**Mecanum wheel robot car kit**

**Who and why**
- For schools and clubs that teach programming and mechanics with construction blocks.
- Pupils build the car, drive it in any direction, steer by camera, then reuse the pieces in builds of their own.

**What it must do**
- Drive ahead, sideways and turn on the spot, on dry indoor floors.
- Reach at least 0.8 m/s.
- Run 1.5 hours on a charge, at 7.4 V and an average of 12 W.
- Survive a jammed wheel: 0.2 N m at each wheel.
- Stop all drives with one pull of the hand.
- Give the camera a view ahead without the car in it.

**Limits**
- Fits a storage tray of 250 x 250 x 150 mm, ready to drive.
- No more than 1.0 kg, ready to drive.
- At least 15 mm of room over the floor, cables included.
- Frame joints go together and apart by hand, with no more than about 30 N for a single joint.

**Must mate with**
- The 8 mm construction grid: round holes of 4.9 mm, counterbored to 6.2 x 0.8 mm, in blocks 7.8 mm thick; cross axles of 4.8 mm.
- A Raspberry Pi 4 B: 85 x 56 mm, mounting holes on 58 x 49 mm, 40-pin header.
- Its wide-angle camera (160 degrees, board 25 x 24 mm) with a 16 mm ribbon.
- The school's battery chargers, which take a 5.5 x 2.1 mm barrel plug.

**Volume, cost and making**
- 5,000 kits a year. A middle-priced product: cost matters, but joints must last through many rebuilds.
- The maker is an injection moulder of construction toys.
- Gate stubs, up to 0.5 mm high, stay on the pieces; nobody trims them.
- Wheels and drives reach the pupil assembled; everything else is the pupil's work.

**Design reasoning**

**What the car has to carry**

At the limit of 1.0 kg the car weighs 9.8 N, or 2.45 N a wheel. On an uneven floor two wheels can carry everything, so I size wheel and axle for 4.9 N. With a grip of 0.8, a wheel slips at no more than 2.45 × 0.8 × 0.04 = 0.08 N m if it is 80 mm across. On a level floor driving asks no more than that, and steady rolling less. The 0.2 N m comes only from a jam.

**A frame that pupils can take apart**

A one-piece chassis tray would be stiffer and quicker to build, but it couldn't be reused. I build the frame from beams on the 8 mm grid. Each side wall has two layers of beams, and cross beams and open frames join the walls.

The drives lie crosswise, each in line with its wheel. Lengthwise motors would free the middle but need a bevel pair each. Two drives of 47.6 mm end to end, a thin plate, two beam layers and the wheel give 222.6 mm over the hub caps.

The wheelbase is 136 mm. One pitch less at each end would put the motors' sides at x 48.1, while the strap round the tie beams reaches 49.4.

**Nine rollers round each wheel**

The rollers stand at 45 degrees and are 15.2 mm thick in the middle. Twelve of that thickness would collide: neighbouring axes would pass 12.1 mm apart. With nine it is 16.2 mm. The price is a small dip between rollers, where the tread ends reach 32.4 cos 20° + 11.5 sin 20° + 5.5 × 0.97 = 39.7 mm instead of 40.

A soft TPE tread is moulded over a hard PP core, which turns on a 2 mm stainless pin. At 4.9 N the pin sees 4.9 × 37 / 4 / 0.785 = 58 MPa. Two lobed ABS plates trap the pins, and six screws from the inner side draw the plates together. The outer lobes stop at R 39. The inner ones stop at R 38, because they come down when the wheel leans under load.

**Gearing that stays on the axle line**

A 130-size motor turns at 7,400 rpm at 7.4 V. A single planetary stage of 28:1 with a nine-tooth sun would need a ring of nearly 250 teeth, 100 mm across at module 0.4. Two stages of 1 + 39/9 = 5.33 fit inside a housing 24 mm high and give 28.4:1. The wheel then idles at 260 rpm, or 1.09 m/s.

The motor stalls at about 10 mN m, so 10 × 28.4 × 0.7 gives 0.2 N m, 2.5 times the torque at which a wheel slips. In a jam each second-stage tooth takes 200 / (3 × 4.8 × 2) = 7 N, or 7 / (4 × 0.4 × 0.27) = 16 MPa at its root. Suns and ring are nylon and the planets acetal, so unlike plastics mesh.

**Keeping the wheel's load off the gears**

An acetal cross axle runs through the thin plate and both beam layers before it reaches the wheel. The outer beam bears most of the load. The clearances are too alike to say whether the axle's inner end bears in the thin plate or in the gearbox's front bore; under the car's weight either sees 4.9 × 28 / 14 = 10 N. In the outer beam the axle then sees 4.9 × 28 / 6.9 = 20 MPa in bending, and in a jam about 23 MPa in torsion.

The 45 degree rollers turn drive force into equal side thrust, 0.2 / 0.04 = 5 N. A collar on the axle takes it, in the counterbores between plate and inner beam. Both forces act at the tread, 40 mm off the axis, so in a jam the axle's bending moment can reach √((4.9 × 28 + 5 × 40)² + (5 × 28)²) = 365 N mm. That is 53 MPa in the outer beam and 26 N at the inner end. The axle's split end snaps into the wheel's coupling, so a wheel pulls off by hand.

**Power and the one-pull stop**

Six AA cells of 2 Ah hold 7.2 × 2 = 14.4 Wh, which is 1.2 hours at 12 W: too little. Two 18650 cells hold 7.4 × 2.6 = 19.2 Wh, or 1.6 hours. The pack lies on two open frames between the motors, under a strap.

Its barrel plug feeds the driver board directly, so pulling it stops all drives. An ideal diode keeps the computer's own USB supply off the motors. Four stalled motors draw 4.8 A and the computer just over 1 A, below the 8 A fuse. A resettable fuse at each motor holds the running 0.5 A and opens on a jam.

**Boards that don't fit the grid**

The computer's holes, on 58 x 49, miss the 8 mm grid. Screws would need a special plate. Instead the computer stands on four foam pads and a strap holds it down. The pads lie over the line of eye pins about which each deck can swing, so the strap doesn't tip the decks. The header's solder tails end 1.1 mm above the pack, so fibre paper wraps the cells under their sleeve.

The driver board sits on the header. A guard beam on two L beams protects the right edge. The left edge has plugs, so its two L beams swing aside on sprung pins.

**A camera clear of the wheels**

On the bumper the lens would stick out at a height of about 70 mm and strike any box taller than that. I put the camera on a mast of one open frame, with the lens at 119 mm and about 6 mm ahead of the wheel rims. The ribbon arches back and drops through a slot in the driver. Motor leads run under the car, with keyed plugs.

**Moulding for 5,000 kits**

Moulds pay at this volume, since each kit holds at least two of every moulded shape, or 10,000 a year. Beams are ABS, parted in their middle plane with 0.6 degrees of draft, so holes are narrowest in the middle. Only the open frames, forks and elbows among the frame blocks need slides for cross holes. Pins are acetal, because their slit legs must spring many times. Most gates lie on flats, in recesses or on free faces. The ring gear's lugs stop at R 10, which leaves 0.6 mm over a stub of 0.5 mm; at R 10.2 it would be 0.4 mm. The roller core's gate lies in a step 0.6 mm deep in one end face, because on the flange's rim its stub would have only 0.35 mm and could rub. The motor, plugs, boards' connectors, battery, camera and straps are bought.

**Building and servicing**

The pupil builds each side with its two assembled drives, joins them with floor and decks, and straps in the pack. Bumpers and guard follow, then the computer, ribbon, driver and plugs, then the mast. The wheels, also assembled, go on last, so that their top rollers form an X. For service the wheels pull off first; a drive is held by three long pins in the side wall.

**Check against the brief**

- Tray: met, about 223 x 223 x 130 mm.
- Mass: estimated at 840 g; to be weighed.
- All directions: met by four driven wheels, two of each hand.
- 0.8 m/s: 1.09 m/s idle at 7.4 V, but 0.88 at 6 V; to be tested under load near the end of a charge. There, 0.8 m/s leaves a wheel 0.2 × 6 / 7.4 × (1 − 0.8 / 0.88) = 0.015 N m for rolling.
- 1.5 hours: 1.6 by calculation at 12 W; to be tested. That is with new cells; to allow for ageing they need over 2.6 Ah.
- Jammed wheel: missed by calculation. With torsion the axle can reach √(53² + 3 × 23²) = 66 MPa, and acetal yields at about 65. It needs a stronger material or section, then a test.
- One-pull stop: met; the one plug feeds all four drives.
- Floor room: about 18 mm as drawn, but not shown. The motor leads are lowest, and need clips to keep them from sagging below 15; the skids stand at 23.5 mm.
- Hand joints: about 20 N to pull a short pin, estimated; to be tested. Long pins and axles still have to be worked out against the 30 N.
- Many rebuilds: not shown; the wear of pins and holes has to be tested.
- Camera view: met; the whole car lies behind the 160 degree lens.
- Grid, computer and camera: met by 4.9 mm holes, the 40-pin socket and the 16 mm ribbon.
- Charger: the 5.5 x 2.1 mm plug fits. Whether the schools' chargers suit two Li-ion cells (8.4 V) must still be asked.
- Untrimmed gates: missed. The roller tread's stub rolls on the floor. Most other pieces have flats, recesses or gaps for theirs. Before release the tread's gate must move into a dimple deeper than its stub. How much deeper has to be tested under load, with the stubs left on; the roller may then run less smoothly. The model still lacks the dimple.
- Cost: not costed; to be worked out before release.

Weak spots still open:
- The pins' friction fits want tools that hold 0.02 mm, closer than common moulding; the moulder has yet to confirm it.
- The lens touches a flat wall before the wheels do; the mast must move back by over 6 mm.
- With the plugs in, the swinging L beams stop after 65 and 79 degrees of the 120 they would need to stand upright; they must be reshaped.
- Only header and strap hold the driver; it needs spacers at its mounting holes.

design.py (build123d, millimetres) builds the pieces and their assembly, and ends with product, the parts list, where each made piece names the folder of its shop programs. Its other words: bodies: what moves as one, the first standing still; joins: how the copies of a body hold; joints: a tree, each at 0 in the pose drawn; couples: gears, screws, belts and cables; rolls: how it runs on the floor; cables: drawn only; order: each copy with the way it comes from, and how far; show: about six seconds of the product at work; along: threaded on before the wire is fixed; yearly: how many are made in a year; spec: the ratings, loads, sizes and flows of such a product; drives: what moves each axis. Part 1 of 3:

FILE: design.py
"""Four-wheel mecanum robot car of pin-connected beams. +x is ahead, +y left, z up."""
import math
from collections import defaultdict
from functools import cache

from build123d import *


DRAFT = 0.6  # degrees, on moulded walls; gear teeth have none
LEAN = math.tan(math.radians(DRAFT))
GATE_ROOM = 0.6  # kept free over a gate, whose vestige stands up to 0.5 proud

# Beams, pins and axles: the 8 mm construction beam standard.
# Its friction fits want tools that hold 0.02, closer than common moulding; here they are drawn at their mean sizes
PITCH = 8
BEAM_T, BEAM_W, THIN_T = 7.8, 7.4, 3.9
HOLE_D, SINK_D, SINK_DEEP = 4.9, 6.2, 0.8
CROSS_D, CROSS_ARM = 4.8, 1.8
NOTCH_W, NOTCH_FROM, NOTCH_TO, NOTCH_WEB = 2.2, 0.6, 2.7, 2.4
CRANK, SKID_ANGLE = 2 * PITCH, math.degrees(math.atan2(4, 3))
FRAME_L, FRAME_W = 6 * PITCH, 4 * PITCH
PIN_D, PIN_BORE, PIN_END = 4.8, 2.9, 0.1
RIB_D, RIB_L, RIB_R, RIBS = 4.99, 4, 0.6, 4  # over a pin's friction ribs, which are 0.09 tight in the hole's waist
COLLAR_D, COLLAR_L = 5.9, 1.6
COLLAR_FLATS = SINK_D - 2 * GATE_ROOM  # a pin's gate lies on one of them, clear of the counterbore
LIP_D, LIP_L, LIP_W, LIP_RAMP, LIP_LAND, TIP_D = 5.3, 0.85, 2.6, 0.3, 0.05, 4.7
SLIT_W, SLIT_L, SLOT_IN_PIN = 1.4, 6.2, 6
SPRING_IN, PAD_L, LATCH_LIP_D = 0.12, 1.2, 5.45  # a latch pin's legs
AXLE_D, AXLE_ARM = 4.7, 1.86  # the arms are up to 0.09 tight in a cross hole
DRIVE_AXLE_L, RED_AXLE_L = 38.5, 15.8
TINE_L, TINE_W, TINE_GAP, TINE_HEAD, NECK_R, STOP_L = 7.5, 1.6, 2.2, 2.1, 1.95, 1.2  # on the drive axle

# Chassis grid
AXLE_X, AXLE_Z = 68, 40
LOW_Z, MID_Z, TOP_Z = AXLE_Z, AXLE_Z + PITCH, AXLE_Z + 2 * PITCH
OUTER_Y, INNER_Y, TRIANGLE_Y, EYE_Y, LATCH_Y, GUARD_Y = 64, 56, 50, 48, 40, 32
CROSS_X, EYE_X, TIE_X = 28, 36, 44
DECK_X, FLOOR_X = EYE_X + FRAME_W / 2, EYE_X - FRAME_W / 2
BUMPER_X, BUMPER_Z, POST_X = 92, 68, 100
GUARD_Z, PERCH_Z = 72, 70
ELBOW_X, ELBOW_Z = AXLE_X + 2 * PITCH, PERCH_Z + PITCH
MAST_X, MAST_Z = ELBOW_X + PITCH, ELBOW_Z + FRAME_L / 2
LATCH_OPEN, LATCH_SWING = 120, {1: 65, -1: 79}  # each closes until it meets a plug

# Wheel: z points outward
WHEEL_R, WHEEL_HALF, WHEEL_Y = 40, 19, 92
ROLLERS, ROLLER_ANGLE = 9, 45
ROLLER_R, ROLLER_END_R, TREAD_HALF = 7.6, 5.5, 16.3
ROLLER_CIRCLE = WHEEL_R - ROLLER_R
CORE_D, CORE_BORE, FLANGE_D, CORE_HALF = 7, 2.2, 9.4, 18
SPINDLE_D, SPINDLE_L, SPINDLE_CHAMFER = 2, 42, 0.3
THRUST, POCKET_PLAY = CORE_HALF + 0.2, 0.35
SEAT_TIGHT, SEAT_PLAY, FUNNEL = 0.06, 0.1, 15  # a spindle's seat in the outer and the inner plate, and its lead-in in degrees
OUTER_LOBE_R = 39
INNER_LOBE_R = 38  # lower, so that it clears the floor when the wheel cambers under load
LOBE_ANGLE, LOBE_Z, LOBE_POINT, LOBE_TIP, LOBE_FOOT, LOBE_BLEND, FACET = 26, 14.5, 2.6, 3.9, 10.5, 5, 62
SEAM_W, SEAM_DEEP = 0.3, 0.08
VALLEY_R, VALLEY_Z, FLAT_R, RIM_Z = 34.8, 16.9, 25.3, 8
DRUM_R, RECESS_R, WEB_T, SKIN_Z, GROOVE_R = 23.9, 21.7, 2, 16.6, 32
CAP_SEAT_Z, INNER_FLOOR_Z = 12.4, 10
COVE_R = 1.2  # half the wall, where a plate's drum meets its face and its web
WHEEL_SCREWS, SCREW_CIRCLE, SCREW_D, SCREW_L, SCREW_PILOT = 6, 18.5, 2.2, 9.5, 1.7
PILOT_DEEP, HUB_D, HUB_FLOOR, HEX_AF, HEX_PLAY, WELL_FLOOR = 8.5, 11, 1.6, 6.4, 0.15, 1.2
DOWEL_X, DOWEL_D, DOWEL_L = 11.5, 3, 6  # clocks the two plates
COUPLING_D, COUPLING_L, COUPLING_FLOOR = 8.6, 13.7, 0.9
HEX_DEEP = INNER_FLOOR_Z + WEB_T - HUB_FLOOR
COUPLING_HEX_L = HEX_DEEP - GATE_ROOM  # it seats on its shoulder, and its gated end stands free
CAP_R = RECESS_R - 0.1
CAP_FLAT = CAP_R - 0.35  # a flat on the cap's rim, for the gate
CAP_FACE_Z, CAP_DISH_R, CAP_SPOKES, CAP_DIMPLES, CAP_HUB_D, CAP_EYE_D = 19.3, 18.2, 5, 16, 7.6, 4.8

# Gearmotor: z = 0 is the nose's face, +z the output, +y the foot
MOTOR_Y, MOTOR_L, MOTOR_W, MOTOR_HALF_H, SHOULDER = 47.9, 47.6, 23.8, 12, 8.8
NOSE_L, ROUND_L, NOSE_WALL = 23.4, 16, 3
FOOT_W, FOOT_DEEP, FOOT_RIM, TUBE_D = 15.8, 1.6, 1.4, 6.8
HOOK_W, HOOK_T, HOOK_L, BARB, BARB_L, CATCH_PLAY = 2, 1, 9, 0.6, 2, 0.2
HOOKS = [(way * x, y) for x, y in ((9.5, 7.5), (6.1, -9.6)) for way in (1, -1)]  # the middle of each catch's back
SPIGOTS, SPIGOT_D, SPIGOT_L, SPIGOT_PLAY = [(-9.2, -8.2), (9.2, -8.2)], 2.2, 4, 0.06
MODULE, PRESSURE, SHIFT, BACKLASH = 0.4, 25, 0.2, 0.12
SUN, PLANET, RING, PLANETS = 9, 15, 39, 3
SUN_ROOT, SUN_TIP, PLANET_ROOT, PLANET_TIP, RING_TIP, RING_ROOT = 1.38, 2.22, 2.46, 3.3, 7.44, 8.2
ORBIT = MODULE * (SUN + PLANET) / 2
STAGE = 1 + RING / SUN
FIRST_T, SECOND_T, PINION_T, GEAR_PLAY = 2.2, 4, 2.5, 0.1  # face widths
CARRIER_T, CARRIER_R, STUD_D = 1.4, 6.8, 2.6
STUD_COLLAR_D, GATE_TRACK_D, TRACK_DEEP = 3.2, 5.6, GATE_ROOM - GEAR_PLAY  # the grooves in which the gears' gates run
PLANET_GATE = (STUD_COLLAR_D + GATE_TRACK_D) / 4
OUTPUT_D, SOCKET_DEEP, LIP_ROOM_T, RING_END = 7.4, 5.3, 1.2, 1
RING_FRONT = -NOSE_WALL - LIP_ROOM_T
OUTPUT_Z = RING_FRONT - RING_END - GEAR_PLAY - CARRIER_T
AXLE_MIDDLE = DRIVE_AXLE_L / 2 - SOCKET_DEEP - 0.1
STOP_Z = INNER_Y - PITCH / 2 - MOTOR_Y - AXLE_MIDDLE
SECOND_Z = OUTPUT_Z - GEAR_PLAY - SECOND_T
CARRIER_Z = SECOND_Z - GEAR_PLAY - CARRIER_T
FIRST_Z = CARRIER_Z - GEAR_PLAY - FIRST_T
PINION_Z = FIRST_Z + FIRST_T - PINION_T
RING_Z, RING_R, LUG_W, LUG_R = FIRST_Z - GEAR_PLAY, 9.15, 5.6, 10  # a lug's end, with the gate, stands GATE_ROOM clear of the nose
RING_L = RING_FRONT - RING_Z
RING_PLAY = 0.2  # end room of ring gear and bulkhead, so that the motor seats on the nose's own step
BULKHEAD_T, UNDER_FOOT = 2, 9
CAN_Z, CAN_L, CAN_D, CAN_FLATS, BOSS_D, BOSS_L, SHAFT_D = RING_Z - BULKHEAD_T, 25, 20, 15, 6, 1.5, 1.5  # the 130 motor size
SHAFT_FLAT, KNURL_D, KNURL_RIDGES = 1.2, 1.57, 12  # a flat for the magnet and a straight knurl for the pinion
MAGNET_D, MAGNET_T, MAGNET_Z = 13, 1.8, -46
COVER_END, LEDGE_R = 1.2, 8.9
ENCODER_R, ENCODER_H, ENCODER_T, ENCODER_Z = 9.7, 14.4, 1, CAN_Z - CAN_L
TONGUE_W, TONGUE_Y, TAB_X = 8.6, -9.7, 7.4
WIRES, WIRE_D, WIRE_PITCH, LEAD_Y, LEAD_Z, LEAD_BEND = 6, 1.2, 1.3, -8.6, -26, 4
RELIEF_W, RELIEF_NECK, RELIEF_L, RELIEF_LIP, RELIEF_FLANGE = 10, 8.8, 8, 1.15, 0.9

# Computer (Raspberry Pi 4 B outline) and driver (HAT outline): x = 0 is their front edge
STACK_X, STACK_Y = 38, 0.4
PI_L, BOARD_W, BOARD_T, BOARD_R, DRIVER_L = 85, 56, 1.6, 3, 65
MOUNT_D, MOUNT_IN, MOUNT_X, MOUNT_Y = 2.75, 3.5, 58, 49
HEADER_X, HEADER_Y, HEADER_PITCH, HEADER_WAYS, HEADER_BASE = -32.5, -24.5, 2.54, 20, 2.5
STRAP_W, STRAP_T, STRAP_Y = 20, 1.5, -1
FOAM_W, FOAM_L, FOAM_T, FOAM_Y, FOAM_SQUEEZE = 7, 14, 6, 14, 0.2  # the pads under the computer
CARD_HOLDER_T, TAIL_L, BOARD_GAP = 1.4, 1.5, 9
FOAM_Z = TOP_Z + BEAM_T / 2
PI_Z = FOAM_Z + FOAM_T - FOAM_SQUEEZE
DRIVER_Z = PI_Z + BOARD_T + BOARD_GAP
DRIVER_TOP = DRIVER_Z + BOARD_T
RIBBON_X, RIBBON_Y, RIBBON_W, RIBBON_T = -45, 16.9, 16, 0.3  # 15 ways at 1 mm
PORT_W, PORT_L, PORT_H, PLUG_L, PLUG_H = 13.4, 9, 7.4, 7.2, 7.8
PORTS = {"front left": (2.4, 14.6, 0), "front right": (2.4, -1.4, 0), "rear right": (-14.3, 30, 90), "rear left": (-30.1, 30, 90)}
JACK_X, JACK_Y, JACK_W, JACK_L, JACK_H, JACK_AXIS = -54, 30, 9, 14, 11, 6.5  # DC-005, for a 5.5 x 2.1 barrel plug
JACK_LUGS = [(-13.5, 0, 90), (-7.5, 0, 90), (-10.5, 4.7, 0)]  # pin, sleeve and switch: from the mouth, aside, and how each is turned
PACK_W, PACK_L, PACK_H, PACK_X, PACK_Y, SLEEVE_T = 37.6, 69, 19.2, -3, -15.5, 0.4
PAPER_T, WRAP_T, WRAP_LAP = 0.6, 0.25, 0.2  # fibre paper: the end disc, and a wrap that is part of the sleeve's wall
PACK_Z = LOW_Z + BEAM_T / 2 + PACK_H / 2
PACK_STRAP_Y = -10
CELL_D, CELL_L = 18.4, 65  # 18650
CAMERA_W, CAMERA_H, CAMERA_Z, LENS_Z, TAPE_T = 25, 24, 116.5, 2.5, 1.5
CAMERA_X = MAST_X + BEAM_W / 2 + TAPE_T

LOW, HIGH = (Align.CENTER, Align.CENTER, Align.MIN), (Align.CENTER, Align.CENTER, Align.MAX)


def polar(r, angle):
    return r * math.cos(math.radians(angle)), r * math.sin(math.radians(angle))


def block(x0, x1, y0, y1, z0, z1):
    return Solid.make_box(x1 - x0, y1 - y0, z1 - z0, Plane((x0, y0, z0)))


def turned(*outline):
    """A solid of revolution about z from (radius, z) corners; a third number rounds that corner."""
    with BuildPart() as part:
        with BuildSketch(Plane.XZ) as profile:
            Polygon(*[corner[:2] for corner in outline], align=None)
            for r, z, radius in (corner for corner in outline if len(corner) > 2):
                fillet(profile.vertices().sort_by_distance((r, z, 0))[0], radius)
        revolve(axis=Axis.Z)
    return part.part


def gate_flat(r):
    """A circle with a flat toward -x, on which the gate lies."""
    with BuildSketch() as sketch:
        Circle(r)
        with Locations((GATE_ROOM - r, 0)):
            Rectangle(r, 2 * r, align=(Align.MAX, Align.CENTER), mode=Mode.SUBTRACT)
    return sketch.sketch


# ---------------------------------------------------------------- beams

@cache
def pin_hole(thick=BEAM_T):
    """A pin hole along z, narrowest in its middle and counterbored at both ends; in a thin plate, at +z only."""
    def half(end):
        step = end - SINK_DEEP
        return [(HOLE_D / 2 + step * LEAN, step), (SINK_D / 2 - SINK_DEEP * LEAN, step), (SINK_D / 2, end), (0, end)]

    return turned(*[(r, -z) for r, z in half(BEAM_T / 2)[::-1]], (HOLE_D / 2, 0), *half(thick / 2))


def cross(d, arm):
    with BuildSketch() as sketch:
        Rectangle(2 * d, arm)
        Rectangle(arm, 2 * d)
        Circle(d / 2, mode=Mode.INTERSECT)
    return sketch.sketch


@cache
def cross_hole(thick=BEAM_T):
    """An axle hole along z, narrowest in its middle."""
    with BuildPart() as part:
        for turn in (0, 90):
            with BuildSketch():
                Rectangle(CROSS_D, CROSS_ARM, rotation=turn)
            extrude(amount=thick / 2, both=True, taper=-DRAFT)
    return part.part


@cache
def notch():
    """The pair of triangular pockets that lightens a beam between two holes."""
    with BuildPart() as part:
        with BuildSketch(Plane.XY.offset(BEAM_T / 2)):
            Polygon((0.3, NOTCH_FROM), (NOTCH_W / 2, NOTCH_TO), (-NOTCH_W / 2, NOTCH_TO), (-0.3, NOTCH_FROM), align=None)
        extrude(amount=-(BEAM_T - NOTCH_WEB) / 2, taper=DRAFT)
        mirror(about=Plane.XY)
    return part.part


def beam(corners, holes, crosses=()):
    """A beam through its corners, parted in its middle plane."""
    corners = [Vector(c) for c in corners]
    row = sorted([Vector(h) for h in (*holes, *crosses)], key=lambda h: (h - corners[0]).length)
    with BuildPart() as part:
        for a, b in zip(corners, corners[1:]):
            with BuildSketch():
                SlotCenterPoint((a + b) / 2, b, BEAM_W)
            extrude(amount=BEAM_T / 2, both=True, taper=DRAFT)
        with Locations(*holes):
            add(pin_hole(), mode=Mode.SUBTRACT)
        for spot in crosses:
            a, b = corners[:2] if (Vector(spot) - corners[0]).length < 1 else corners[-2:]
            add(cross_hole().moved(Plane(spot, x_dir=b - a).location), mode=Mode.SUBTRACT)
        with Locations(*[Plane((a + b) / 2, x_dir=(b - a) * (-1) ** k) for k, (a, b) in enumerate(zip(row, row[1:]))]):
            add(notch(), mode=Mode.SUBTRACT)
    return part.part


@cache
def straight_beam(count):
    holes = [((k - (count - 1) / 2) * PITCH, 0) for k in range(count)]
    return beam([holes[0], holes[-1]], holes)


def make_beam_3():
    return straight_beam(3)


def make_beam_5():
    return straight_beam(5)


def make_beam_7():
    return straight_beam(7)


def make_beam_9():
    return straight_beam(9)


def make_beam_11():
    return straight_beam(11)


def make_beam_13():
    return straight_beam(13)


def make_beam_15():
    return straight_beam(15)


@cache
def make_l_beam():
    """3 x 5 holes; the origin is the end hole of the short arm."""
    holes = [(0, 0), (0, PITCH)] + [(-k * PITCH, 2 * PITCH) for k in range(5)]
    return beam([holes[0], holes[2], holes[-1]], holes)


@cache
def make_cranked_beam():
    """Seven holes, a 45 degree crank, and a post of three."""
    knee = 6 * PITCH
    post = [(knee + CRANK, CRANK + k * PITCH) for k in range(3)]
    holes = [(k * PITCH, 0) for k in range(1, 7)] + [(knee + CRANK / 2, CRANK / 2), *post[:2]]
    return beam([(0, 0), (knee, 0), post[0], post[2]], holes, [(0, 0), post[2]])


@cache
def make_skid_beam():
    """Seven holes, and a leg of two more that points down."""
    knee = Vector(6 * PITCH, 0)
    leg = [knee + Vector(polar(k * PITCH, -SKID_ANGLE)) for k in (1, 2)]
    return beam([(0, 0), knee, leg[1]], [(k * PITCH, 0) for k in range(1, 7)] + leg[:1], [(0, 0), leg[1]])


@cache
def make_triangle():
    """The thin plate between a motor and the side beams, about the drive axle's hole; counterbored on the beams' side"""
    reach, r = 2 * PITCH, BEAM_W / 2
    slant = r * math.sqrt(2)
    with BuildPart() as part:
        with BuildSketch() as outline:
            Polygon((-reach - slant - r, -r), (reach + slant + r, -r), (0, reach + slant), align=None)
            fillet(outline.vertices(), r)
        extrude(amount=THIN_T / 2, both=True, taper=DRAFT)
        with Locations((-PITCH, 0), (0, 0), (PITCH, 0), (0, PITCH), (0, reach)):
            add(pin_hole(THIN_T), mode=Mode.SUBTRACT)
        with Locations((-reach, 0), (reach, 0)):
            add(cross_hole(THIN_T), mode=Mode.SUBTRACT)
        with BuildSketch():  # windows
            for way in (1, -1):
                Polygon(*[(way * 4.4, 4.4), (way * 12.5, 4.4), (way * 4.4, 12.5)][::way], align=None)
        extrude(amount=THIN_T / 2, both=True, mode=Mode.SUBTRACT)
    return part.part


FRAME_SIDE_HOLES = [(x, y * FRAME_W / 2) for x in (-2 * PITCH, 0, 2 * PITCH) for y in (1, -1)]
FRAME_END_HOLES = [(x * FRAME_L / 2, y) for x in (1, -1) for y in (-PITCH, 0, PITCH)]


@cache
def side_hole():
    """A pin hole along z across a beam's width, counterbored at +z only."""
    end, step, r = BEAM_W / 2 + 0.1, BEAM_T / 2 - SINK_DEEP, HOLE_D / 2 - 0.02
    return turned((0, -end), (r, -end), (r + (end + step) * LEAN, step), (SINK_D / 2 - SINK_DEEP * LEAN, step), (SINK_D / 2, end), (0, end))


@cache
def barrel_pocket():
    """The pockets in both faces that lay bare the barrel of a hole along y."""
    with BuildPart() as part:
        with BuildSketch(Plane.XY.offset(BEAM_T / 2)):
            Rectangle(7.6, 4.2)
        extrude(amount=-2.3, taper=DRAFT)
        mirror(about=Plane.XY)
        Cylinder(3.35, BEAM_W, rotation=(90, 0, 0), mode=Mode.SUBTRACT)
    return part.part


@cache
def make_open_frame():
    """5 x 7 pitches, with holes through its face and across all four sides."""
    outward = [Plane((x, y), x_dir=(0, 0, 1), z_dir=(0, y, 0)) for x, y in FRAME_SIDE_HOLES]
    outward += [Plane((x, y), x_dir=(0, 0, 1), z_dir=(x, 0, 0)) for x, y in FRAME_END_HOLES]
    with BuildPart() as part:
        with BuildSketch():
            RectangleRounded(FRAME_L + BEAM_W, FRAME_W + BEAM_W, BEAM_W / 2)
        extrude(amount=BEAM_T / 2, both=True, taper=DRAFT)
        with BuildSketch():
            Rectangle(FRAME_L - BEAM_W, FRAME_W - BEAM_W)
            # the inner counterbores are grooves, which the mould's halves can form
            with GridLocations(2 * PITCH, 0, 3, 1):
                Rectangle(SINK_D, FRAME_W - BEAM_T + 2 * SINK_DEEP)
            with GridLocations(0, PITCH, 1, 3):
                Rectangle(FRAME_L - BEAM_T + 2 * SINK_DEEP, SINK_D)
        extrude(amount=BEAM_T / 2, both=True, taper=-DRAFT, mode=Mode.SUBTRACT)
        with GridLocations(2 * PITCH, FRAME_W, 4, 2):
            add(pin_hole(), mode=Mode.SUBTRACT)
        with Locations(*outward):
            add(side_hole(), mode=Mode.SUBTRACT)
        with Locations(*FRAME_SIDE_HOLES):
            add(barrel_pocket(), mode=Mode.SUBTRACT)
    return part.part


@cache
def make_fork():
    """Two pin holes along z, and two thin arms whose cross holes take a red axle along y."""
    half, gap = PITCH / 2 + BEAM_W / 2, PITCH / 2 + 0.05
    with BuildPart() as part:
        with BuildSketch() as outline:
            with Locations((-PITCH / 2 - 1, 0)):
                Rectangle(PITCH + BEAM_W + 2, 2 * half)
            fillet(outline.vertices().group_by(Axis.X)[-1], BEAM_W / 2)
            with Locations((-BEAM_W / 2 - 0.2, 0)):
                Rectangle(2 * PITCH, 2 * gap, align=(Align.MAX, Align.CENTER), mode=Mode.SUBTRACT)
        extrude(amount=BEAM_T / 2, both=True, taper=DRAFT)
        with BuildSketch(Plane.XZ):
            SlotCenterPoint((0, 0), (PITCH, 0), BEAM_T)
        extrude(amount=PITCH, both=True, mode=Mode.INTERSECT)
        with GridLocations(0, PITCH, 1, 2):
            add(pin_hole(), mode=Mode.SUBTRACT)
        for turn in (0, 90):
            with BuildSketch(Plane.XZ):
                with Locations((-PITCH, 0)):
                    Rectangle(CROSS_D, CROSS_ARM - 0.1, rotation=turn)
            extrude(amount=PITCH, both=True, taper=-DRAFT, mode=Mode.SUBTRACT)
    return part.part


# ---------------------------------------------------------------- pins and axles

def pin_bore(layers):
    tip = layers * PITCH - PIN_END
    return turned((0, 0), (PIN_BORE / 2, 0), (PIN_BORE / 2 + tip * LEAN, tip), (0, tip))


def pin_collar():
    with BuildSketch() as sketch:
        Circle(COLLAR_D / 2)
        Rectangle(2 * COLLAR_D, COLLAR_FLATS, mode=Mode.INTERSECT)
    return sketch.sketch


@cache
def prong(layers, lips=1):
    """One end of a pin, along +z from the collar's middle: a tube, slit past its lips, with two friction ribs on each leg for each layer.
    The tube has 0.1 of play and the ribs give with the legs, so a row of pins goes in though the holes of two beams stray from their pitch.
    A lip leads in at 31 degrees and lets go at 40, so that a hand pushes it in and pulls it out with about 20 N, twice the car's weight."""
    tip = layers * PITCH - PIN_END
    lip = tip - LIP_L
    rib = turned((0, -RIB_L / 2 - 0.6), (RIB_R - 0.2, -RIB_L / 2 - 0.6), (RIB_R, -RIB_L / 2), (RIB_R, RIB_L / 2), (RIB_R - 0.2, RIB_L / 2 + 0.6), (0, RIB_L / 2 + 0.6))
    with BuildPart() as part:
        with Locations(*[(0, 0, -k * PITCH) for k in range(lips)]):
            add(turned((0, lip), (PIN_D / 2, lip), (LIP_D / 2, lip + LIP_RAMP), (LIP_D / 2, lip + LIP_RAMP + LIP_LAND), (TIP_D / 2, tip), (0, tip)))
        Box(LIP_D + 1, LIP_W, 2 * tip + 1, mode=Mode.INTERSECT)
        add(turned((0, 0), (PIN_D / 2, 0), (PIN_D / 2, lip), (TIP_D / 2 - 0.1, tip), (0, tip)))
        extrude(pin_collar(), amount=COLLAR_L / 2)
        with Locations(*[(0, 0, (k + 0.5) * PITCH - 0.5) for k in range(layers)]):
            with PolarLocations(RIB_D / 2 - RIB_R, RIBS, 45):
                add(rib, rotation=(0, 0, 180))
        add(pin_bore(layers), mode=Mode.SUBTRACT)
        with BuildSketch(Plane.XZ):
            with Locations((0, tip)):
                SlotOverall(2 * (SLIT_L + (lips - 1) * PITCH), SLIT_W, rotation=90)
        extrude(amount=PIN_D, both=True, mode=Mode.SUBTRACT)
    return part.part


@cache
def make_short_pin():
    with BuildPart() as part:
        add(prong(1))
        mirror(about=Plane.XY)
    return part.part


@cache
def make_latch_pin():
    """A short pin whose legs are springs: their pads stand into the hole's wall, so a latch keeps its place whatever the sizes' scatter"""
    tip = PITCH - PIN_END
    lip, pad, crest = tip - LIP_L, HOLE_D / 2 + 0.03 + SPRING_IN, LATCH_LIP_D / 2
    with BuildPart() as part:
        add(turned((0, lip - PAD_L - 0.8), (PIN_D / 2 - 0.1, lip - PAD_L - 0.8), (pad, lip - PAD_L), (pad, lip), (crest, lip + LIP_RAMP - LIP_LAND),
                   (crest, lip + LIP_RAMP), (TIP_D / 2 + 0.05, tip), (0, tip)))
        Box(2 * crest + 1, LIP_W, 2 * tip + 1, mode=Mode.INTERSECT)
        add(pin_bore(1), mode=Mode.SUBTRACT)
        add(prong(1))
        mirror(about=Plane.XY)
    return part.part


@cache
def make_long_pin():
    """One layer long toward -z and two toward +z, which it holds between its collar and its tip's lips."""
    with BuildPart() as part:
        add(prong(2))
        add(prong(1), rotation=(180, 0, 0))
        with BuildSketch(Plane.XZ):
            with Locations((0, PITCH / 2 + 1)):
                SlotOverall(SLOT_IN_PIN, SLIT_W, rotation=90)
        extrude(amount=PIN_D, both=True, mode=Mode.SUBTRACT)
    return part.part


@cache
def make_slit_pin():
    """A long pin with lips behind each of its layers, so that it holds the middle one without the last."""
    with BuildPart() as part:
        add(prong(2, lips=2))
        add(prong(1), rotation=(180, 0, 0))
    return part.part


POST_RISE = PERCH_Z - TOP_Z - PITCH


@cache
def make_post_pin():
    """Holds a raised beam at its height: its second collar sits in the frame's counterbore"""
    with BuildPart() as part:
        Cylinder(PIN_D / 2, POST_RISE, align=LOW)
        with BuildSketch(Plane.XY, Plane.XY.offset(POST_RISE)):
            add(pin_collar())
        extrude(amount=COLLAR_L / 2, both=True)
        with Locations((0, 0, POST_RISE)):
            add(prong(1))
        add(prong(1), rotation=(180, 0, 0))
        add(pin_bore(1 + POST_RISE / PITCH), mode=Mode.SUBTRACT)
        add(pin_bore(1), rotation=(180, 0, 0), mode=Mode.SUBTRACT)
        with BuildSketch(Plane.XZ):
            with Locations((0, POST_RISE / 2)):
                SlotOverall(POST_RISE - COLLAR_L - 0.4, SLIT_W, rotation=90)
        extrude(amount=PIN_D, both=True, mode=Mode.SUBTRACT)
    return part.part


def stub(x, y, way):
    """A prong that grows from a block's side at (x, y), with its slit along z."""
    return prong(1).moved(Plane((x, y), x_dir=(-way[1], way[0], 0), z_dir=(*way, 0)).location)


@cache
def make_eye_pin():
    """A one-hole ring with a pin along +x."""
    with BuildPart() as part:
        with BuildSketch():
            Circle(BEAM_W / 2)
        extrude(amount=BEAM_T / 2, both=True, taper=DRAFT)
        with BuildSketch(Plane.YZ):
            Circle(BEAM_W / 2 - 0.1)
        extrude(amount=PITCH / 2)
        add(stub(PITCH / 2, 0, (1, 0)))
        add(pin_hole(), mode=Mode.SUBTRACT)
    return part.part


@cache
def make_elbow():
    """The mast's foot: a 3 x 3 angle with two pins toward -x and two toward -y."""
    arm = 2 * PITCH
    with BuildPart() as part:
        for end in ((arm, 0), (0, arm)):
            with BuildSketch():
                SlotCenterPoint(Vector(end) / 2, end, BEAM_W)
            extrude(amount=BEAM_T / 2, both=True, taper=DRAFT)
        for x, y, way in ((0, 0, (0, -1)), (arm, 0, (0, -1)), (0, 0, (-1, 0)), (0, arm, (-1, 0))):
            with BuildSketch(Plane((x, y), z_dir=(*way, 0))):
                Circle(BEAM_W / 2 - 0.2)
            extrude(amount=PITCH / 2)
            add(stub(x + way[0] * PITCH / 2, y + way[1] * PITCH / 2, way))
        with Locations((0, 0), (arm, 0), (0, arm)):
            add(pin_hole(), mode=Mode.SUBTRACT)
        with Locations(Plane((PITCH, 0), z_dir=(0, -1, 0)), Plane((0, PITCH), z_dir=(-1, 0, 0))):
            add(side_hole(), mode=Mode.SUBTRACT)
        with Locations(Pos(PITCH, 0), Pos(0, PITCH) * Rot(0, 0, 90)):
            add(barrel_pocket(), mode=Mode.SUBTRACT)
    return part.part


def axle(length):
    """A cross axle along z, about its middle, with chamfered ends."""
    r, end = AXLE_D / 2, length / 2
    with BuildPart() as part:
        with BuildSketch():
            add(cross(2 * AXLE_D, AXLE_ARM))
        extrude(amount=end, both=True)
        add(turned((0, -end), (r - 0.6, -end), (r, 0.6 - end), (r, end - 0.6), (r - 0.6, end), (0, end)), mode=Mode.INTERSECT)
    return part.part


@cache
def make_drive_axle():
    """Its collar, with a flat for the gate, runs between the triangle and the beam, and takes the wheel's thrust.
    Two necked tines snap behind the coupling's barbs"""
    end, r = DRIVE_AXLE_L / 2, AXLE_D / 2
    neck = end - TINE_HEAD + 0.05
    with BuildPart() as part:
        add(axle(DRIVE_AXLE_L))
        with BuildSketch(Plane.XY.offset(STOP_Z)):
            add(gate_flat(COLLAR_D / 2))
        extrude(amount=STOP_L / 2, both=True)
        with BuildSketch(Plane.XZ):
            with Locations((0, end)):
                SlotOverall(2 * TINE_L, TINE_GAP, rotation=90)
            for way in (1, -1):
                Polygon(*[(way * (r + 0.1), neck + 0.5), (way * NECK_R, neck), (way * NECK_R, neck - 0.6), (way * (r + 0.1), neck - 1.7)][::way], align=None)
        extrude(amount=AXLE_D, both=True, mode=Mode.SUBTRACT)
        with BuildSketch(Plane.YZ):
            for way in (1, -1):
                Polygon(*[(way * TINE_W / 2, end), (way * (AXLE_ARM / 2 + 0.02), end - TINE_L + TINE_GAP / 2), (way * r, end - TINE_L + TINE_GAP / 2), (way * r, end)][::way], align=None)
        extrude(amount=AXLE_D, both=True, mode=Mode.SUBTRACT)
    return part.part


@cache
def make_red_axle():
    return axle(RED_AXLE_L)


# ---------------------------------------------------------------- wheel

def roller_place(k, hand):
    """Roller k in the wheel; hand 1 is a right-hand helix."""
    return Rot(0, 0, k * 360 / ROLLERS) * Pos(ROLLER_CIRCLE, 0) * Rot(-ROLLER_ANGLE * hand, 0, 0)


@cache
def make_roller_core():
    """One end face has a step for the gate, whose vestige would rub on the flange's rim."""
    r, flange = CORE_D / 2, FLANGE_D / 2
    with BuildPart() as part:
        add(turned((CORE_BORE / 2, 0), (r, 0), (r, TREAD_HALF), (flange, TREAD_HALF), (flange, CORE_HALF - 0.5),
                   (flange - 0.5, CORE_HALF), (CORE_BORE / 2 + 0.5, CORE_HALF), (CORE_BORE / 2 + CORE_HALF * LEAN, CORE_HALF - 0.3)))
        mirror(about=Plane.XY)
        add(block(CORE_BORE, FLANGE_D, -FLANGE_D, FLANGE_D, CORE_HALF - GATE_ROOM, CORE_HALF + 1), mode=Mode.SUBTRACT)
    return part.part


@cache
def make_roller_tread():
    """A barrel whose crown follows the wheel's round, with the mould's seam round its middle."""
    with BuildPart() as part:
        with BuildSketch(Plane.XZ):
            with BuildLine():
                ThreePointArc((ROLLER_END_R, -TREAD_HALF), (ROLLER_R, 0), (ROLLER_END_R, TREAD_HALF))
                Polyline((ROLLER_END_R, TREAD_HALF), (CORE_D / 2, TREAD_HALF), (CORE_D / 2, -TREAD_HALF), (ROLLER_END_R, -TREAD_HALF))
            make_face()
            Polygon((ROLLER_R - SEAM_DEEP, 0), (ROLLER_R + SEAM_DEEP, -SEAM_W), (ROLLER_R + SEAM_DEEP, SEAM_W), align=None, mode=Mode.SUBTRACT)
        revolve(axis=Axis.Z)
    return part.part


@cache
def make_roller_spindle():
    with BuildPart() as part:
        Cylinder(SPINDLE_D / 2, SPINDLE_L)
        chamfer(part.edges().filter_by(GeomType.CIRCLE), SPINDLE_CHAMFER)
    return part.part


@cache
def rim_blank(lobe_r):
    """The star of a right-hand plate before its pockets are cut: a coned face with nine faceted, round-tipped lobes."""
    lobes = PolarLocations(0, ROLLERS, LOBE_ANGLE)
    slope = (WHEEL_HALF - VALLEY_Z) / (VALLEY_R - FLAT_R)
    with BuildPart() as star:
        with BuildSketch(Plane.XY.offset(LOBE_Z)) as outline:
            with Locations(Rot(0, 0, LOBE_ANGLE)):
                Circle(VALLEY_R)
            with lobes:
                Polygon((FLAT_R + 3, -LOBE_FOOT), (lobe_r + LOBE_POINT, 0), (FLAT_R + 3, LOBE_FOOT), align=None)
            fillet([v for v in outline.vertices() if math.hypot(v.X, v.Y) > lobe_r], LOBE_TIP)
            fillet([v for v in outline.vertices() if math.hypot(v.X, v.Y) < VALLEY_R + 0.01], LOBE_BLEND)
        extrude(amount=LOBE_Z - RIM_Z + 1)
        draft([f for f in star.faces() if abs(f.normal_at().Z) < 0.5], Plane.XY.offset(LOBE_Z), 2 * DRAFT)
        mirror(about=Plane.XY.offset(LOBE_Z))
    with BuildPart() as part:
        add(turned((0, RIM_Z), (WHEEL_R, RIM_Z), (WHEEL_R, VALLEY_Z - slope * (WHEEL_R - VALLEY_R)), (FLAT_R, WHEEL_HALF), (0, WHEEL_HALF)))
        with BuildSketch(Plane.XY.offset(WHEEL_HALF)):
            Polygon((FLAT_R - 1, -5), (WHEEL_R, -0.5), (WHEEL_R, 0.5), (FLAT_R - 1, 5), align=None)
        ridge = extrude(amount=-3.5, taper=-FACET, mode=Mode.PRIVATE)
        with lobes:
            add(ridge)
        with BuildSketch(Plane.XZ) as crown:
            Polygon((0, RIM_Z), (VALLEY_R - 0.6, RIM_Z), (lobe_r, LOBE_Z - 1.8), (lobe_r, WHEEL_HALF), (0, WHEEL_HALF), align=None)
            fillet(crown.vertices().group_by(Axis.X)[-1], 3.2)
        revolve(axis=Axis.Z, mode=Mode.INTERSECT)
        add(star.part, mode=Mode.INTERSECT)
    return part.part


@cache
def roller_pocket(play):
    """Room for the outer end of a right-hand roller, open toward the wheel's middle, with a funnel that leads its spindle into a seat of that play."""
    def flared(r):
        with BuildSketch() as sketch:
            Circle(r)
            x, y = polar(r, -8)
            Polygon((x, y), (x + 14 * math.tan(math.radians(8)), y + 14), (-x - 14 * math.tan(math.radians(8)), y + 14), (-x, y), align=None)
        return sketch.sketch

    r, half, end, throat, mouth = SPINDLE_D / 2, (SPINDLE_D + play) / 2, SPINDLE_L / 2 + 0.1, 0.5, 7
    side = [(half - 3 * LEAN * r, -r), (half + 3 * LEAN * throat, throat), (half + (mouth - throat) * math.tan(math.radians(FUNNEL)), mouth)]
    with BuildPart() as trap:
        with BuildSketch(Plane((0, r, end), x_dir=(1, 0, 0), z_dir=(0, -1, 1)).offset(-8)):
            with Locations((0, 0.25)):
                Rectangle(2 * mouth, 8, align=(Align.CENTER, Align.MAX))
        extrude(amount=10, taper=2 * DRAFT)
        with BuildSketch(Plane.XY.offset(TREAD_HALF)):
            Polygon(*side, *[(-x, y) for x, y in side[::-1]], align=None)
        extrude(amount=end - TREAD_HALF, mode=Mode.INTERSECT)
    with BuildPart() as part:
        with BuildSketch(Plane.XY.offset(TREAD_HALF + 0.4)):
            add(flared(ROLLER_END_R + POCKET_PLAY))
        extrude(amount=-TREAD_HALF + 1.5, taper=-11)
        with BuildSketch(Plane.XY.offset(THRUST)):
            add(flared(FLANGE_D / 2 + POCKET_PLAY))
        extrude(amount=-3)
        add(trap.part)
    return part.part


@cache
def rim(lobe_r, seat_play):
    """The part that the outer and inner plate have in common."""
    with BuildPart() as part:
        add(rim_blank(lobe_r))
        with Locations(*[roller_place(k, 1) for k in range(ROLLERS)]):
            add(roller_pocket(seat_play), mode=Mode.SUBTRACT)
        add(turned((0, 0), (GROOVE_R + 0.4, 0), (GROOVE_R, SKIN_Z - 1.8), (FLAT_R, SKIN_Z), (0, SKIN_Z)), mode=Mode.SUBTRACT)  # cored out
        add(turned((0, 0), (DRUM_R - 0.2, 0), (DRUM_R, WHEEL_HALF - 0.5), (0, WHEEL_HALF - 0.5)))
        fillet(part.edges().filter_by(GeomType.CIRCLE).sort_by_distance((DRUM_R, 0, SKIN_Z))[0], COVE_R)
    return part.part


def handed(shape, hand):
    with BuildPart() as part:
        add(shape if hand > 0 else shape.mirror(Plane.XZ))
    return part.part


@cache
def outer_plate(hand):
    """Its seats grip the spindles, so that the rollers stand until the inner plate is on. Behind the cap lie the screw bosses"""
    seat = RECESS_R - 0.03
    with BuildPart() as part:
        add(rim(OUTER_LOBE_R, -SEAT_TIGHT))
        add(turned((0, WEB_T), (seat - 0.7, WEB_T, COVE_R), (seat - 0.55, CAP_SEAT_Z), (seat, CAP_SEAT_Z), (seat + 0.06, WHEEL_HALF - 0.8),
                   (seat + 0.85, WHEEL_HALF), (0, WHEEL_HALF)), mode=Mode.SUBTRACT)
        with BuildSketch(Plane.XY.offset(WEB_T)):
            with PolarLocations(SCREW_CIRCLE + 1, WHEEL_SCREWS):
                SlotCenterToCenter(2, 2.2 * SCREW_D)
        extrude(amount=PILOT_DEEP - 0.7, taper=DRAFT)
        with PolarLocations(SCREW_CIRCLE, WHEEL_SCREWS):
            Cone(SCREW_PILOT / 2 + 0.05, SCREW_PILOT / 2 - 0.04, PILOT_DEEP, align=LOW, mode=Mode.SUBTRACT)
        add(turned((0, 0), (HUB_D / 2 + 0.5, 0), (HUB_D / 2 + 0.1, 0.4), (HUB_D / 2 + 0.1, WEB_T), (0, WEB_T)), mode=Mode.SUBTRACT)
        with Locations((DOWEL_X, 0)):
            add(turned((0, 0), (DOWEL_D / 2 + 0.5, 0), (DOWEL_D / 2 + 0.1, 0.4), (DOWEL_D / 2 + 0.1, WEB_T), (0, WEB_T)), mode=Mode.SUBTRACT)
    return handed(part.part, hand)


@cache
def inner_plate(hand):
    """Its recessed face looks at the frame, with six screw wells and the hub for the coupling. Its dowel enters the outer plate before the spindles reach their seats."""
    under, well, dowel = INNER_FLOOR_Z - WEB_T, 2.4, DOWEL_D / 2
    with BuildPart() as part:
        add(rim(INNER_LOBE_R, SEAT_PLAY))
        add(turned((0, INNER_FLOOR_Z), (RECESS_R - 0.3, INNER_FLOOR_Z, COVE_R), (RECESS_R - 0.1, WHEEL_HALF - 0.8), (RECESS_R + 0.7, WHEEL_HALF),
                   (0, WHEEL_HALF)), mode=Mode.SUBTRACT)
        add(turned((0, 0), (RECESS_R - 0.1, 0), (RECESS_R - 0.3, under, COVE_R), (0, under)), mode=Mode.SUBTRACT)
        with BuildSketch():
            with PolarLocations(SCREW_CIRCLE, WHEEL_SCREWS):
                Circle(well + 1.3)
        extrude(amount=under + WEB_T / 2, taper=-DRAFT)
        add(turned((0, -WEB_T), (HUB_D / 2 - 0.4, -WEB_T), (HUB_D / 2 - 0.05, 0.4 - WEB_T), (HUB_D / 2 + 0.1, under), (0, under)))
        with Locations((DOWEL_X, 0)):
            add(turned((0, -DOWEL_L), (dowel - 0.7, -DOWEL_L), (dowel - (DOWEL_L - 1) * LEAN, 1 - DOWEL_L), (dowel + under * LEAN, under), (0, under)))
        with PolarLocations(SCREW_CIRCLE, WHEEL_SCREWS):
            add(turned((0, 0), (SCREW_D / 2 + 0.15, 0), (SCREW_D / 2 + 0.15, WEB_T), (well, WEB_T), (well + 0.2, WHEEL_HALF), (0, WHEEL_HALF)), mode=Mode.SUBTRACT)
        with BuildSketch(Plane.XY.offset(INNER_FLOOR_Z)):
            RegularPolygon(HEX_AF / 2, 6, major_radius=False)
        extrude(amount=-HEX_DEEP, taper=DRAFT, mode=Mode.SUBTRACT)
        Cylinder(SCREW_D / 2 + 0.15, 2 * WEB_T, mode=Mode.SUBTRACT)
    return handed(part.part, hand)


def make_outer_plate_right():
    return outer_plate(1)


def make_outer_plate_left():
    return outer_plate(-1)


def make_inner_plate_right():
    return inner_plate(1)


def make_inner_plate_left():
    return inner_plate(-1)


@cache
def hub_cap(hand):
    """A dimpled ring round a dish with five swept, forked spokes; its eye is the well of the centre screw."""
    floor, hub_z = CAP_SEAT_Z + 1.3, CAP_FACE_Z - 1.6
    with BuildPart() as spokes:
        with BuildSketch(Plane.XY.offset(floor)):
            Polygon((0.5, 2.6), (18.6, 3.4), (17, 8.6), (12.9, 14), (0.4, 5.6), align=None)
        extrude(amount=CAP_FACE_Z - floor, taper=3)
        with BuildSketch(Plane.XY.offset(CAP_FACE_Z)):
            Polygon((4, 4.7), (18.4, 5), (14.2, 12.8), (3.9, 5.6), align=None)
        extrude(amount=-3, taper=3, mode=Mode.SUBTRACT)
    with BuildPart() as part:
        with PolarLocations(0, CAP_SPOKES):
            add(spokes.part)
        add(turned((0, floor), (CAP_DISH_R + 1, floor), (CAP_DISH_R + 1, CAP_FACE_Z - 0.3), (0, hub_z - 0.6)), mode=Mode.INTERSECT)
        add(turned((0, WEB_T), (CAP_HUB_D / 2 - 0.25, WEB_T), (CAP_HUB_D / 2, CAP_SEAT_Z),
                   (CAP_R - 0.46, CAP_SEAT_Z), (CAP_R - 0.06, CAP_SEAT_Z + 0.4), (CAP_R, CAP_FACE_Z - 0.4),
                   (CAP_R - 0.4, CAP_FACE_Z), (CAP_DISH_R, CAP_FACE_Z), (CAP_DISH_R - 0.3, CAP_FACE_Z - 1.5), (CAP_DISH_R - 2.2, floor + 2.2),
                   (CAP_DISH_R - 2.6, floor), (CAP_HUB_D / 2 + 0.3, floor), (CAP_HUB_D / 2, hub_z), (0, hub_z)))
        add(turned((0, WEB_T), (SCREW_D / 2 + 0.15, WEB_T), (SCREW_D / 2 + 0.15, WEB_T + WELL_FLOOR), (CAP_EYE_D / 2 - 0.08, WEB_T + WELL_FLOOR),
                   (CAP_EYE_D / 2 + 0.1, CAP_FACE_Z), (0, CAP_FACE_Z)), mode=Mode.SUBTRACT)
        add(turned((CAP_DISH_R - 0.8, CAP_SEAT_Z), (CAP_R - 1.6, CAP_SEAT_Z), (CAP_R - 1.7, CAP_SEAT_Z + 4), (CAP_DISH_R + 0.3, CAP_SEAT_Z + 4)),
            mode=Mode.SUBTRACT)  # cored from behind
        split(bisect_by=Plane((CAP_FLAT, 0, CAP_FACE_Z), z_dir=(1, 0, -2 * LEAN)), keep=Keep.BOTTOM)
        with Locations((0, 0, CAP_FACE_Z)):
            with PolarLocations((RECESS_R + CAP_DISH_R) / 2, CAP_DIMPLES):
                Cone(0.3, 0.6, 0.4, align=HIGH, mode=Mode.SUBTRACT)
    return handed(part.part, hand)


def make_hub_cap_right():
    return hub_cap(1)


def make_hub_cap_left():
    return hub_cap(-1)


BARB_X, BARB_Z = NECK_R + 0.05, -COUPLING_FLOOR - TINE_HEAD - 0.1
BARB_WINDOWS = [Rot(0, 0, turn) * block(BARB_X, 3 * COUPLING_D, -1.1, 1.1, BARB_Z, -COUPLING_FLOOR) for turn in (0, 90, 180, 270)]


@cache
def make_coupling():
    """A round stem whose cross socket, toward -z, has a barb in each of its four slots, and a hexagon that the centre screw draws into the wheel's hub"""
    with BuildPart() as part:
        with BuildSketch():
            Circle(COUPLING_D / 2)
        extrude(amount=-COUPLING_L, taper=DRAFT)
        chamfer(part.edges().sort_by(Axis.Z)[0], 0.4)
        with BuildSketch():
            RegularPolygon((HEX_AF - HEX_PLAY) / 2, 6, major_radius=False)
        extrude(amount=COUPLING_HEX_L, taper=DRAFT)
        chamfer(part.edges().group_by(Axis.Z)[-1], 0.4)
        for turn in (0, 90):
            with BuildSketch(Plane.XY.offset(-COUPLING_FLOOR)):
                Rectangle(CROSS_D, CROSS_ARM - 0.15, rotation=turn)
            extrude(amount=-COUPLING_L, taper=-DRAFT, mode=Mode.SUBTRACT)
        for plane in (Plane.XZ, Plane.YZ):
            with BuildSketch(plane):
                for way in (1, -1):
                    Polygon(*[(way * (BARB_X + 0.6), BARB_Z), (way * BARB_X, BARB_Z), (way * BARB_X, BARB_Z - 0.4), (way * (BARB_X + 0.6), BARB_Z - 1.6)][::way], align=None)
            extrude(amount=CROSS_ARM, both=True)
        add(BARB_WINDOWS, mode=Mode.SUBTRACT)
        with Locations((0, 0, COUPLING_HEX_L)):
            Cone(SCREW_PILOT / 2 - 0.04, SCREW_PILOT / 2 + 0.05, PILOT_DEEP, align=HIGH, mode=Mode.SUBTRACT)
    return part.part

@cache
def make_wheel_screw():
    """TAPPING 2.2 x 9.5."""
    r = SCREW_D / 2
    return turned((0, -SCREW_L), (0.2, -SCREW_L), (r, 1.76 - SCREW_L), (r, 0), (2.1, 0), (2.1, 1.06), (1.4, 1.83), (0, 1.83))


# ---------------------------------------------------------------- gearmotor

def involute(teeth, shift, root, tip, thinner):
    """The outline of a wheel with a tooth on +x and fully rounded roots; for a ring, the outline of its hollow."""
    pitch_r, angle = MODULE * teeth / 2, math.radians(PRESSURE)
    base = pitch_r * math.cos(angle)

    def half(r):
        roll = math.acos(min(1, base / r))
        return math.degrees((MODULE * (math.pi / 2 + 2 * shift * math.tan(angle)) - thinner) / (2 * pitch_r) + math.tan(angle) - angle - math.tan(roll) + roll)

    ring = root > base
    start, end = (root, tip - 0.08) if ring else (base + 0.03, tip)
    flank = (start, start + 0.4 * (end - start), end)
    with BuildSketch() as sketch:
        with BuildLine():
            for k in range(teeth):
                at, step = k * 360 / teeth, 360 / teeth
                for way in (1, -1):
                    ThreePointArc(*[polar(r, at + way * half(r)) for r in flank])
                ThreePointArc(polar(end, at - half(end)), polar(tip, at), polar(end, at + half(end)))
                ThreePointArc(polar(start, at + half(start)), polar(root, at + step / 2), polar(start, at + step - half(start)))
        make_face()
    return sketch.sketch


def sun_outline():
    return involute(SUN, SHIFT, SUN_ROOT, SUN_TIP, BACKLASH * 2 / 3)


def planet_outline():
    """At 25 degrees, 15 teeth bear this shift without undercut."""
    return involute(PLANET, -SHIFT, PLANET_ROOT, PLANET_TIP, BACKLASH / 3)


def ring_outline():
    return involute(RING, -SHIFT, RING_TIP, RING_ROOT, -BACKLASH * 2 / 3)


def shaft_end(tight=0.0):
    """The section of the motor's shaft where it has its flat."""
    with BuildSketch() as sketch:
        Circle((SHAFT_D - tight) / 2)
        with Locations((SHAFT_FLAT - (SHAFT_D + tight) / 2, 0)):
            Rectangle(SHAFT_D, SHAFT_D, align=(Align.MIN, Align.CENTER), mode=Mode.SUBTRACT)
    return sketch.sketch


def under_foot(r, play=0.0):
    """A circle with the flat that passes under the nose's foot."""
    with BuildSketch() as sketch:
        Circle(r + play)
        with Locations((0, UNDER_FOOT + play)):
            Rectangle(2 * r, r, align=(Align.CENTER, Align.MIN), mode=Mode.SUBTRACT)
    return sketch.sketch


@cache
def make_pinion():
    """Pressed over the round tip of the motor's shaft onto its knurl, on which it is 0.09 tight."""
    with BuildPart() as part:
        extrude(sun_outline(), amount=PINION_T, dir=(0, 0, 1))
        Cylinder(SHAFT_D / 2 - 0.01, PINION_T, align=LOW, mode=Mode.SUBTRACT)
        Cone(SHAFT_D / 2 + 0.2, SHAFT_D / 2 - 0.1, 0.3, align=LOW, mode=Mode.SUBTRACT)
    return part.part


def planet(width):
    with BuildPart() as part:
        extrude(planet_outline(), amount=width, dir=(0, 0, 1))
        Cylinder(STUD_D / 2 + 0.08, width, align=LOW, mode=Mode.SUBTRACT)
    return part.part


@cache
def make_planet():
    """Of the output stage: a stalled wheel puts 7 N on a tooth, which is 16 MPa at its root."""
    return planet(SECOND_T)


@cache
def make_input_planet():
    return planet(FIRST_T)


@cache
def make_ring_gear():
    """A cup round both stages, which keeps the grease in and the pins out; two lugs key it in the nose."""
    with BuildPart() as part:
        with BuildSketch():
            add(under_foot(RING_R))
            Rectangle(2 * LUG_R, LUG_W)
        extrude(amount=RING_L, taper=DRAFT)
        extrude(ring_outline(), amount=OUTPUT_Z - RING_Z, dir=(0, 0, 1), mode=Mode.SUBTRACT)
        with BuildSketch():
            Circle(CARRIER_R + 0.4)
        extrude(amount=RING_L - RING_END, taper=DRAFT, mode=Mode.SUBTRACT)
        Cylinder(OUTPUT_D / 2 + 0.15, RING_L, align=LOW, mode=Mode.SUBTRACT)
    return part.part


@cache
def carrier(stud):
    """A disc on z = 0, with a flat for its gate, and three studs of that length under it.
    Each planet goes on with its gate toward the disc: it bears on the stud's collar."""
    r = STUD_D / 2
    with BuildPart() as part:
        extrude(gate_flat(CARRIER_R), amount=CARRIER_T)
        with BuildSketch():
            with PolarLocations(ORBIT, PLANETS):
                Circle(GATE_TRACK_D / 2)
                Circle(STUD_COLLAR_D / 2, mode=Mode.SUBTRACT)
        extrude(amount=TRACK_DEEP, mode=Mode.SUBTRACT)
        with PolarLocations(ORBIT, PLANETS):
            add(turned((0, -stud), (r - 0.3, -stud), (r - stud * LEAN, 0.3 - stud), (r, 0), (0, 0)))
    return part.part


@cache
def make_sun_carrier():
    """Carries the first stage's planets and the second stage's sun; it runs on the round tip of the motor's shaft, and is recessed over the pinion's gate."""
    with BuildPart() as part:
        add(carrier(FIRST_T))
        Cylinder(GATE_TRACK_D / 2, TRACK_DEEP, align=LOW, mode=Mode.SUBTRACT)
        with BuildSketch(Plane.XY.offset(CARRIER_T)):
            add(sun_outline())
        extrude(amount=SECOND_T + GEAR_PLAY, dir=(0, 0, 1))
        Cylinder(SHAFT_D / 2 + 0.08, CARRIER_T + SECOND_T + GEAR_PLAY, align=LOW, mode=Mode.SUBTRACT)
        with Locations((0, 0, TRACK_DEEP)):
            Cone(SHAFT_D / 2 + 0.3, SHAFT_D / 2, 0.3, align=LOW, mode=Mode.SUBTRACT)
    return part.part


@cache
def make_output_carrier():
    """Runs in the nose's bore and takes the drive axle."""
    top = -OUTPUT_Z - 0.1
    with BuildPart() as part:
        add(carrier(SECOND_T))
        add(turned((0, CARRIER_T), (OUTPUT_D / 2 + 0.02, CARRIER_T), (OUTPUT_D / 2 - 0.03, top - 0.3), (OUTPUT_D / 2 - 0.3, top), (0, top)))
        for turn in (0, 90):
            with BuildSketch(Plane.XY.offset(top - SOCKET_DEEP)):
                Rectangle(CROSS_D, CROSS_ARM - 0.03, rotation=turn)
            extrude(amount=SOCKET_DEEP, taper=-DRAFT, mode=Mode.SUBTRACT)
    return part.part


@cache
def make_bulkhead():
    """Closes the ring gear's cup and centres the motor's boss."""
    with BuildPart() as part:
        with BuildSketch():
            add(under_foot(RING_R, BULKHEAD_T * LEAN))
        extrude(amount=BULKHEAD_T, taper=DRAFT)
        add(turned((0, 0), (BOSS_D / 2 + 0.35, 0), (BOSS_D / 2 + 0.05, 0.3), (BOSS_D / 2 + 0.05, BULKHEAD_T), (0, BULKHEAD_T)), mode=Mode.SUBTRACT)
    return part.part


def housing_outline(belly):
    with BuildSketch() as sketch:
        with Locations((0, SHOULDER)):
            Rectangle(MOTOR_W, SHOULDER + MOTOR_HALF_H, align=(Align.CENTER, Align.MAX))
        fillet(sketch.vertices().group_by(Axis.Y)[0], belly)
        fillet(sketch.vertices().group_by(Axis.Y)[-1], 1.5)
    return sketch.sketch


def catch_window(x, y):
    """The window that a catch snaps into: a notch in the shoulder, or a hole in the belly."""
    z0, inner = CATCH_Z - CATCH_PLAY, abs(x) - HOOK_W / 2 - 0.1
    if y > 0:
        return block(*sorted(math.copysign(u, x) for u in (inner, MOTOR_W / 2 + 1)), y - HOOK_T, MOTOR_HALF_H, z0, z0 + NOTCH_L)
    return block(x - HOOK_W / 2 - 0.1, x + HOOK_W / 2 + 0.1, -MOTOR_HALF_H - 2, y + 0.2, z0, z0 + BARB_L + 0.3)


MOTOR_PINS = [(-PITCH, 0), (PITCH, 0), (0, PITCH)]
CATCH_Z, NOTCH_L = -NOSE_L + HOOK_L - BARB_L, 4
LIP_ROOM = block(-2.9, 2.9, PITCH - 0.6, MOTOR_HALF_H, RING_FRONT, -NOSE_WALL)  # behind the top pin hole, outside the ring gear's cup
CATCH_WINDOWS = [catch_window(*hook) for hook in HOOKS]


@cache
def make_motor_nose():
    """The grey gearbox housing with three pin holes; its hollow foot runs on over the cover."""
    rear = Plane.XY.offset(-NOSE_L)
    top = Plane((0, MOTOR_HALF_H, 0), x_dir=(1, 0, 0), z_dir=(0, 1, 0))
    socket = (SPIGOT_D + SPIGOT_PLAY) / 2
    with BuildPart() as part:
        with BuildSketch(rear):
            add(housing_outline(5))
        extrude(amount=NOSE_L - ROUND_L, taper=DRAFT)
        with BuildSketch(rear):
            add(housing_outline(10))
            offset(amount=-0.15)
        extrude(amount=NOSE_L, taper=DRAFT)
        with BuildSketch(Plane.YZ):
            Polygon((SHOULDER - 1, 0), (SHOULDER - 1, -NOSE_L), (UNDER_FOOT + 0.15, -NOSE_L), (UNDER_FOOT + 0.4, -MOTOR_L),
                    (MOTOR_HALF_H, -MOTOR_L), (MOTOR_HALF_H, 0), align=None)
        extrude(amount=FOOT_W / 2, both=True)
        # the foot's hollow, its slit stud and its tubes
        with BuildSketch(top):
            with Locations((0, MOTOR_L / 2)):
                Rectangle(FOOT_W - 2 * FOOT_RIM, MOTOR_L - 2 * FOOT_RIM)
            with Locations((0, NOSE_WALL / 2)):
                Rectangle(SINK_D + 1, NOSE_WALL, mode=Mode.SUBTRACT)
            for k in range(1, 6):
                with Locations((0, k * PITCH - 0.1)):
                    Circle(TUBE_D / 2, mode=Mode.SUBTRACT)
                    if k == 1:
                        Rectangle(TUBE_D + 1, SLIT_W)
                    else:
                        Circle(HOLE_D / 2)
        extrude(amount=-FOOT_DEEP, mode=Mode.SUBTRACT)
        # rooms for the motor, the bulkhead and ring gear, and the pins' lips
        with BuildSketch(rear):
            add(under_foot(CAN_D / 2, 0.15))
        extrude(amount=NOSE_L + CAN_Z, taper=DRAFT, mode=Mode.SUBTRACT)
        with BuildSketch(Plane.XY.offset(CAN_Z)):
            add(under_foot(RING_R, 0.07))
        extrude(amount=RING_FRONT + RING_PLAY - CAN_Z, taper=DRAFT, mode=Mode.SUBTRACT)
        with BuildSketch(rear):
            Circle(RING_R - 0.7)
        extrude(amount=NOSE_L - NOSE_WALL, taper=DRAFT, mode=Mode.SUBTRACT)
        with BuildSketch(Plane.XY.offset(-NOSE_WALL)):
            Rectangle(2 * PITCH + HOLE_D + 0.1, LUG_W - 0.1)
        extrude(amount=NOSE_WALL - NOSE_L, taper=-DRAFT, mode=Mode.SUBTRACT)
        Cylinder(OUTPUT_D / 2 + 0.1, NOSE_WALL, align=HIGH, mode=Mode.SUBTRACT)
        with Locations(*MOTOR_PINS):
            Cylinder(HOLE_D / 2, NOSE_WALL, align=HIGH, mode=Mode.SUBTRACT)
        add(LIP_ROOM, mode=Mode.SUBTRACT)
        # sockets for the cover's spigots, channels and windows for its catches
        with Locations(*[(x, y, -NOSE_L) for x, y in SPIGOTS]):
            add(turned((0, 0), (socket + 0.3, 0), (socket, 0.3), (socket - SPIGOT_L * LEAN, SPIGOT_L + 0.5), (0, SPIGOT_L + 0.5)), mode=Mode.SUBTRACT)
        with BuildSketch(rear):
            for x, y in HOOKS[::2]:
                with Locations((0, y + math.copysign(0.1, y))):
                    Rectangle(2 * x + HOOK_W + 0.5, abs(y) - 5.5, align=(Align.CENTER, Align.MAX if y > 0 else Align.MIN))
        extrude(amount=HOOK_L + 0.3, taper=DRAFT, mode=Mode.SUBTRACT)
        add(CATCH_WINDOWS, mode=Mode.SUBTRACT)
    return part.part


def relief_neck():
    """The window in the cover's belly that the relief's neck passes, open at the mouth."""
    with BuildPart() as part:
        with BuildSketch(Plane.XY.offset(-NOSE_L - RELIEF_L - 0.2)):
            with Locations((0, -MOTOR_HALF_H - 1)):
                Rectangle(RELIEF_NECK + 0.1, 6, align=(Align.CENTER, Align.MIN))
        extrude(amount=RELIEF_L + 0.2, taper=-DRAFT)
    return part.part
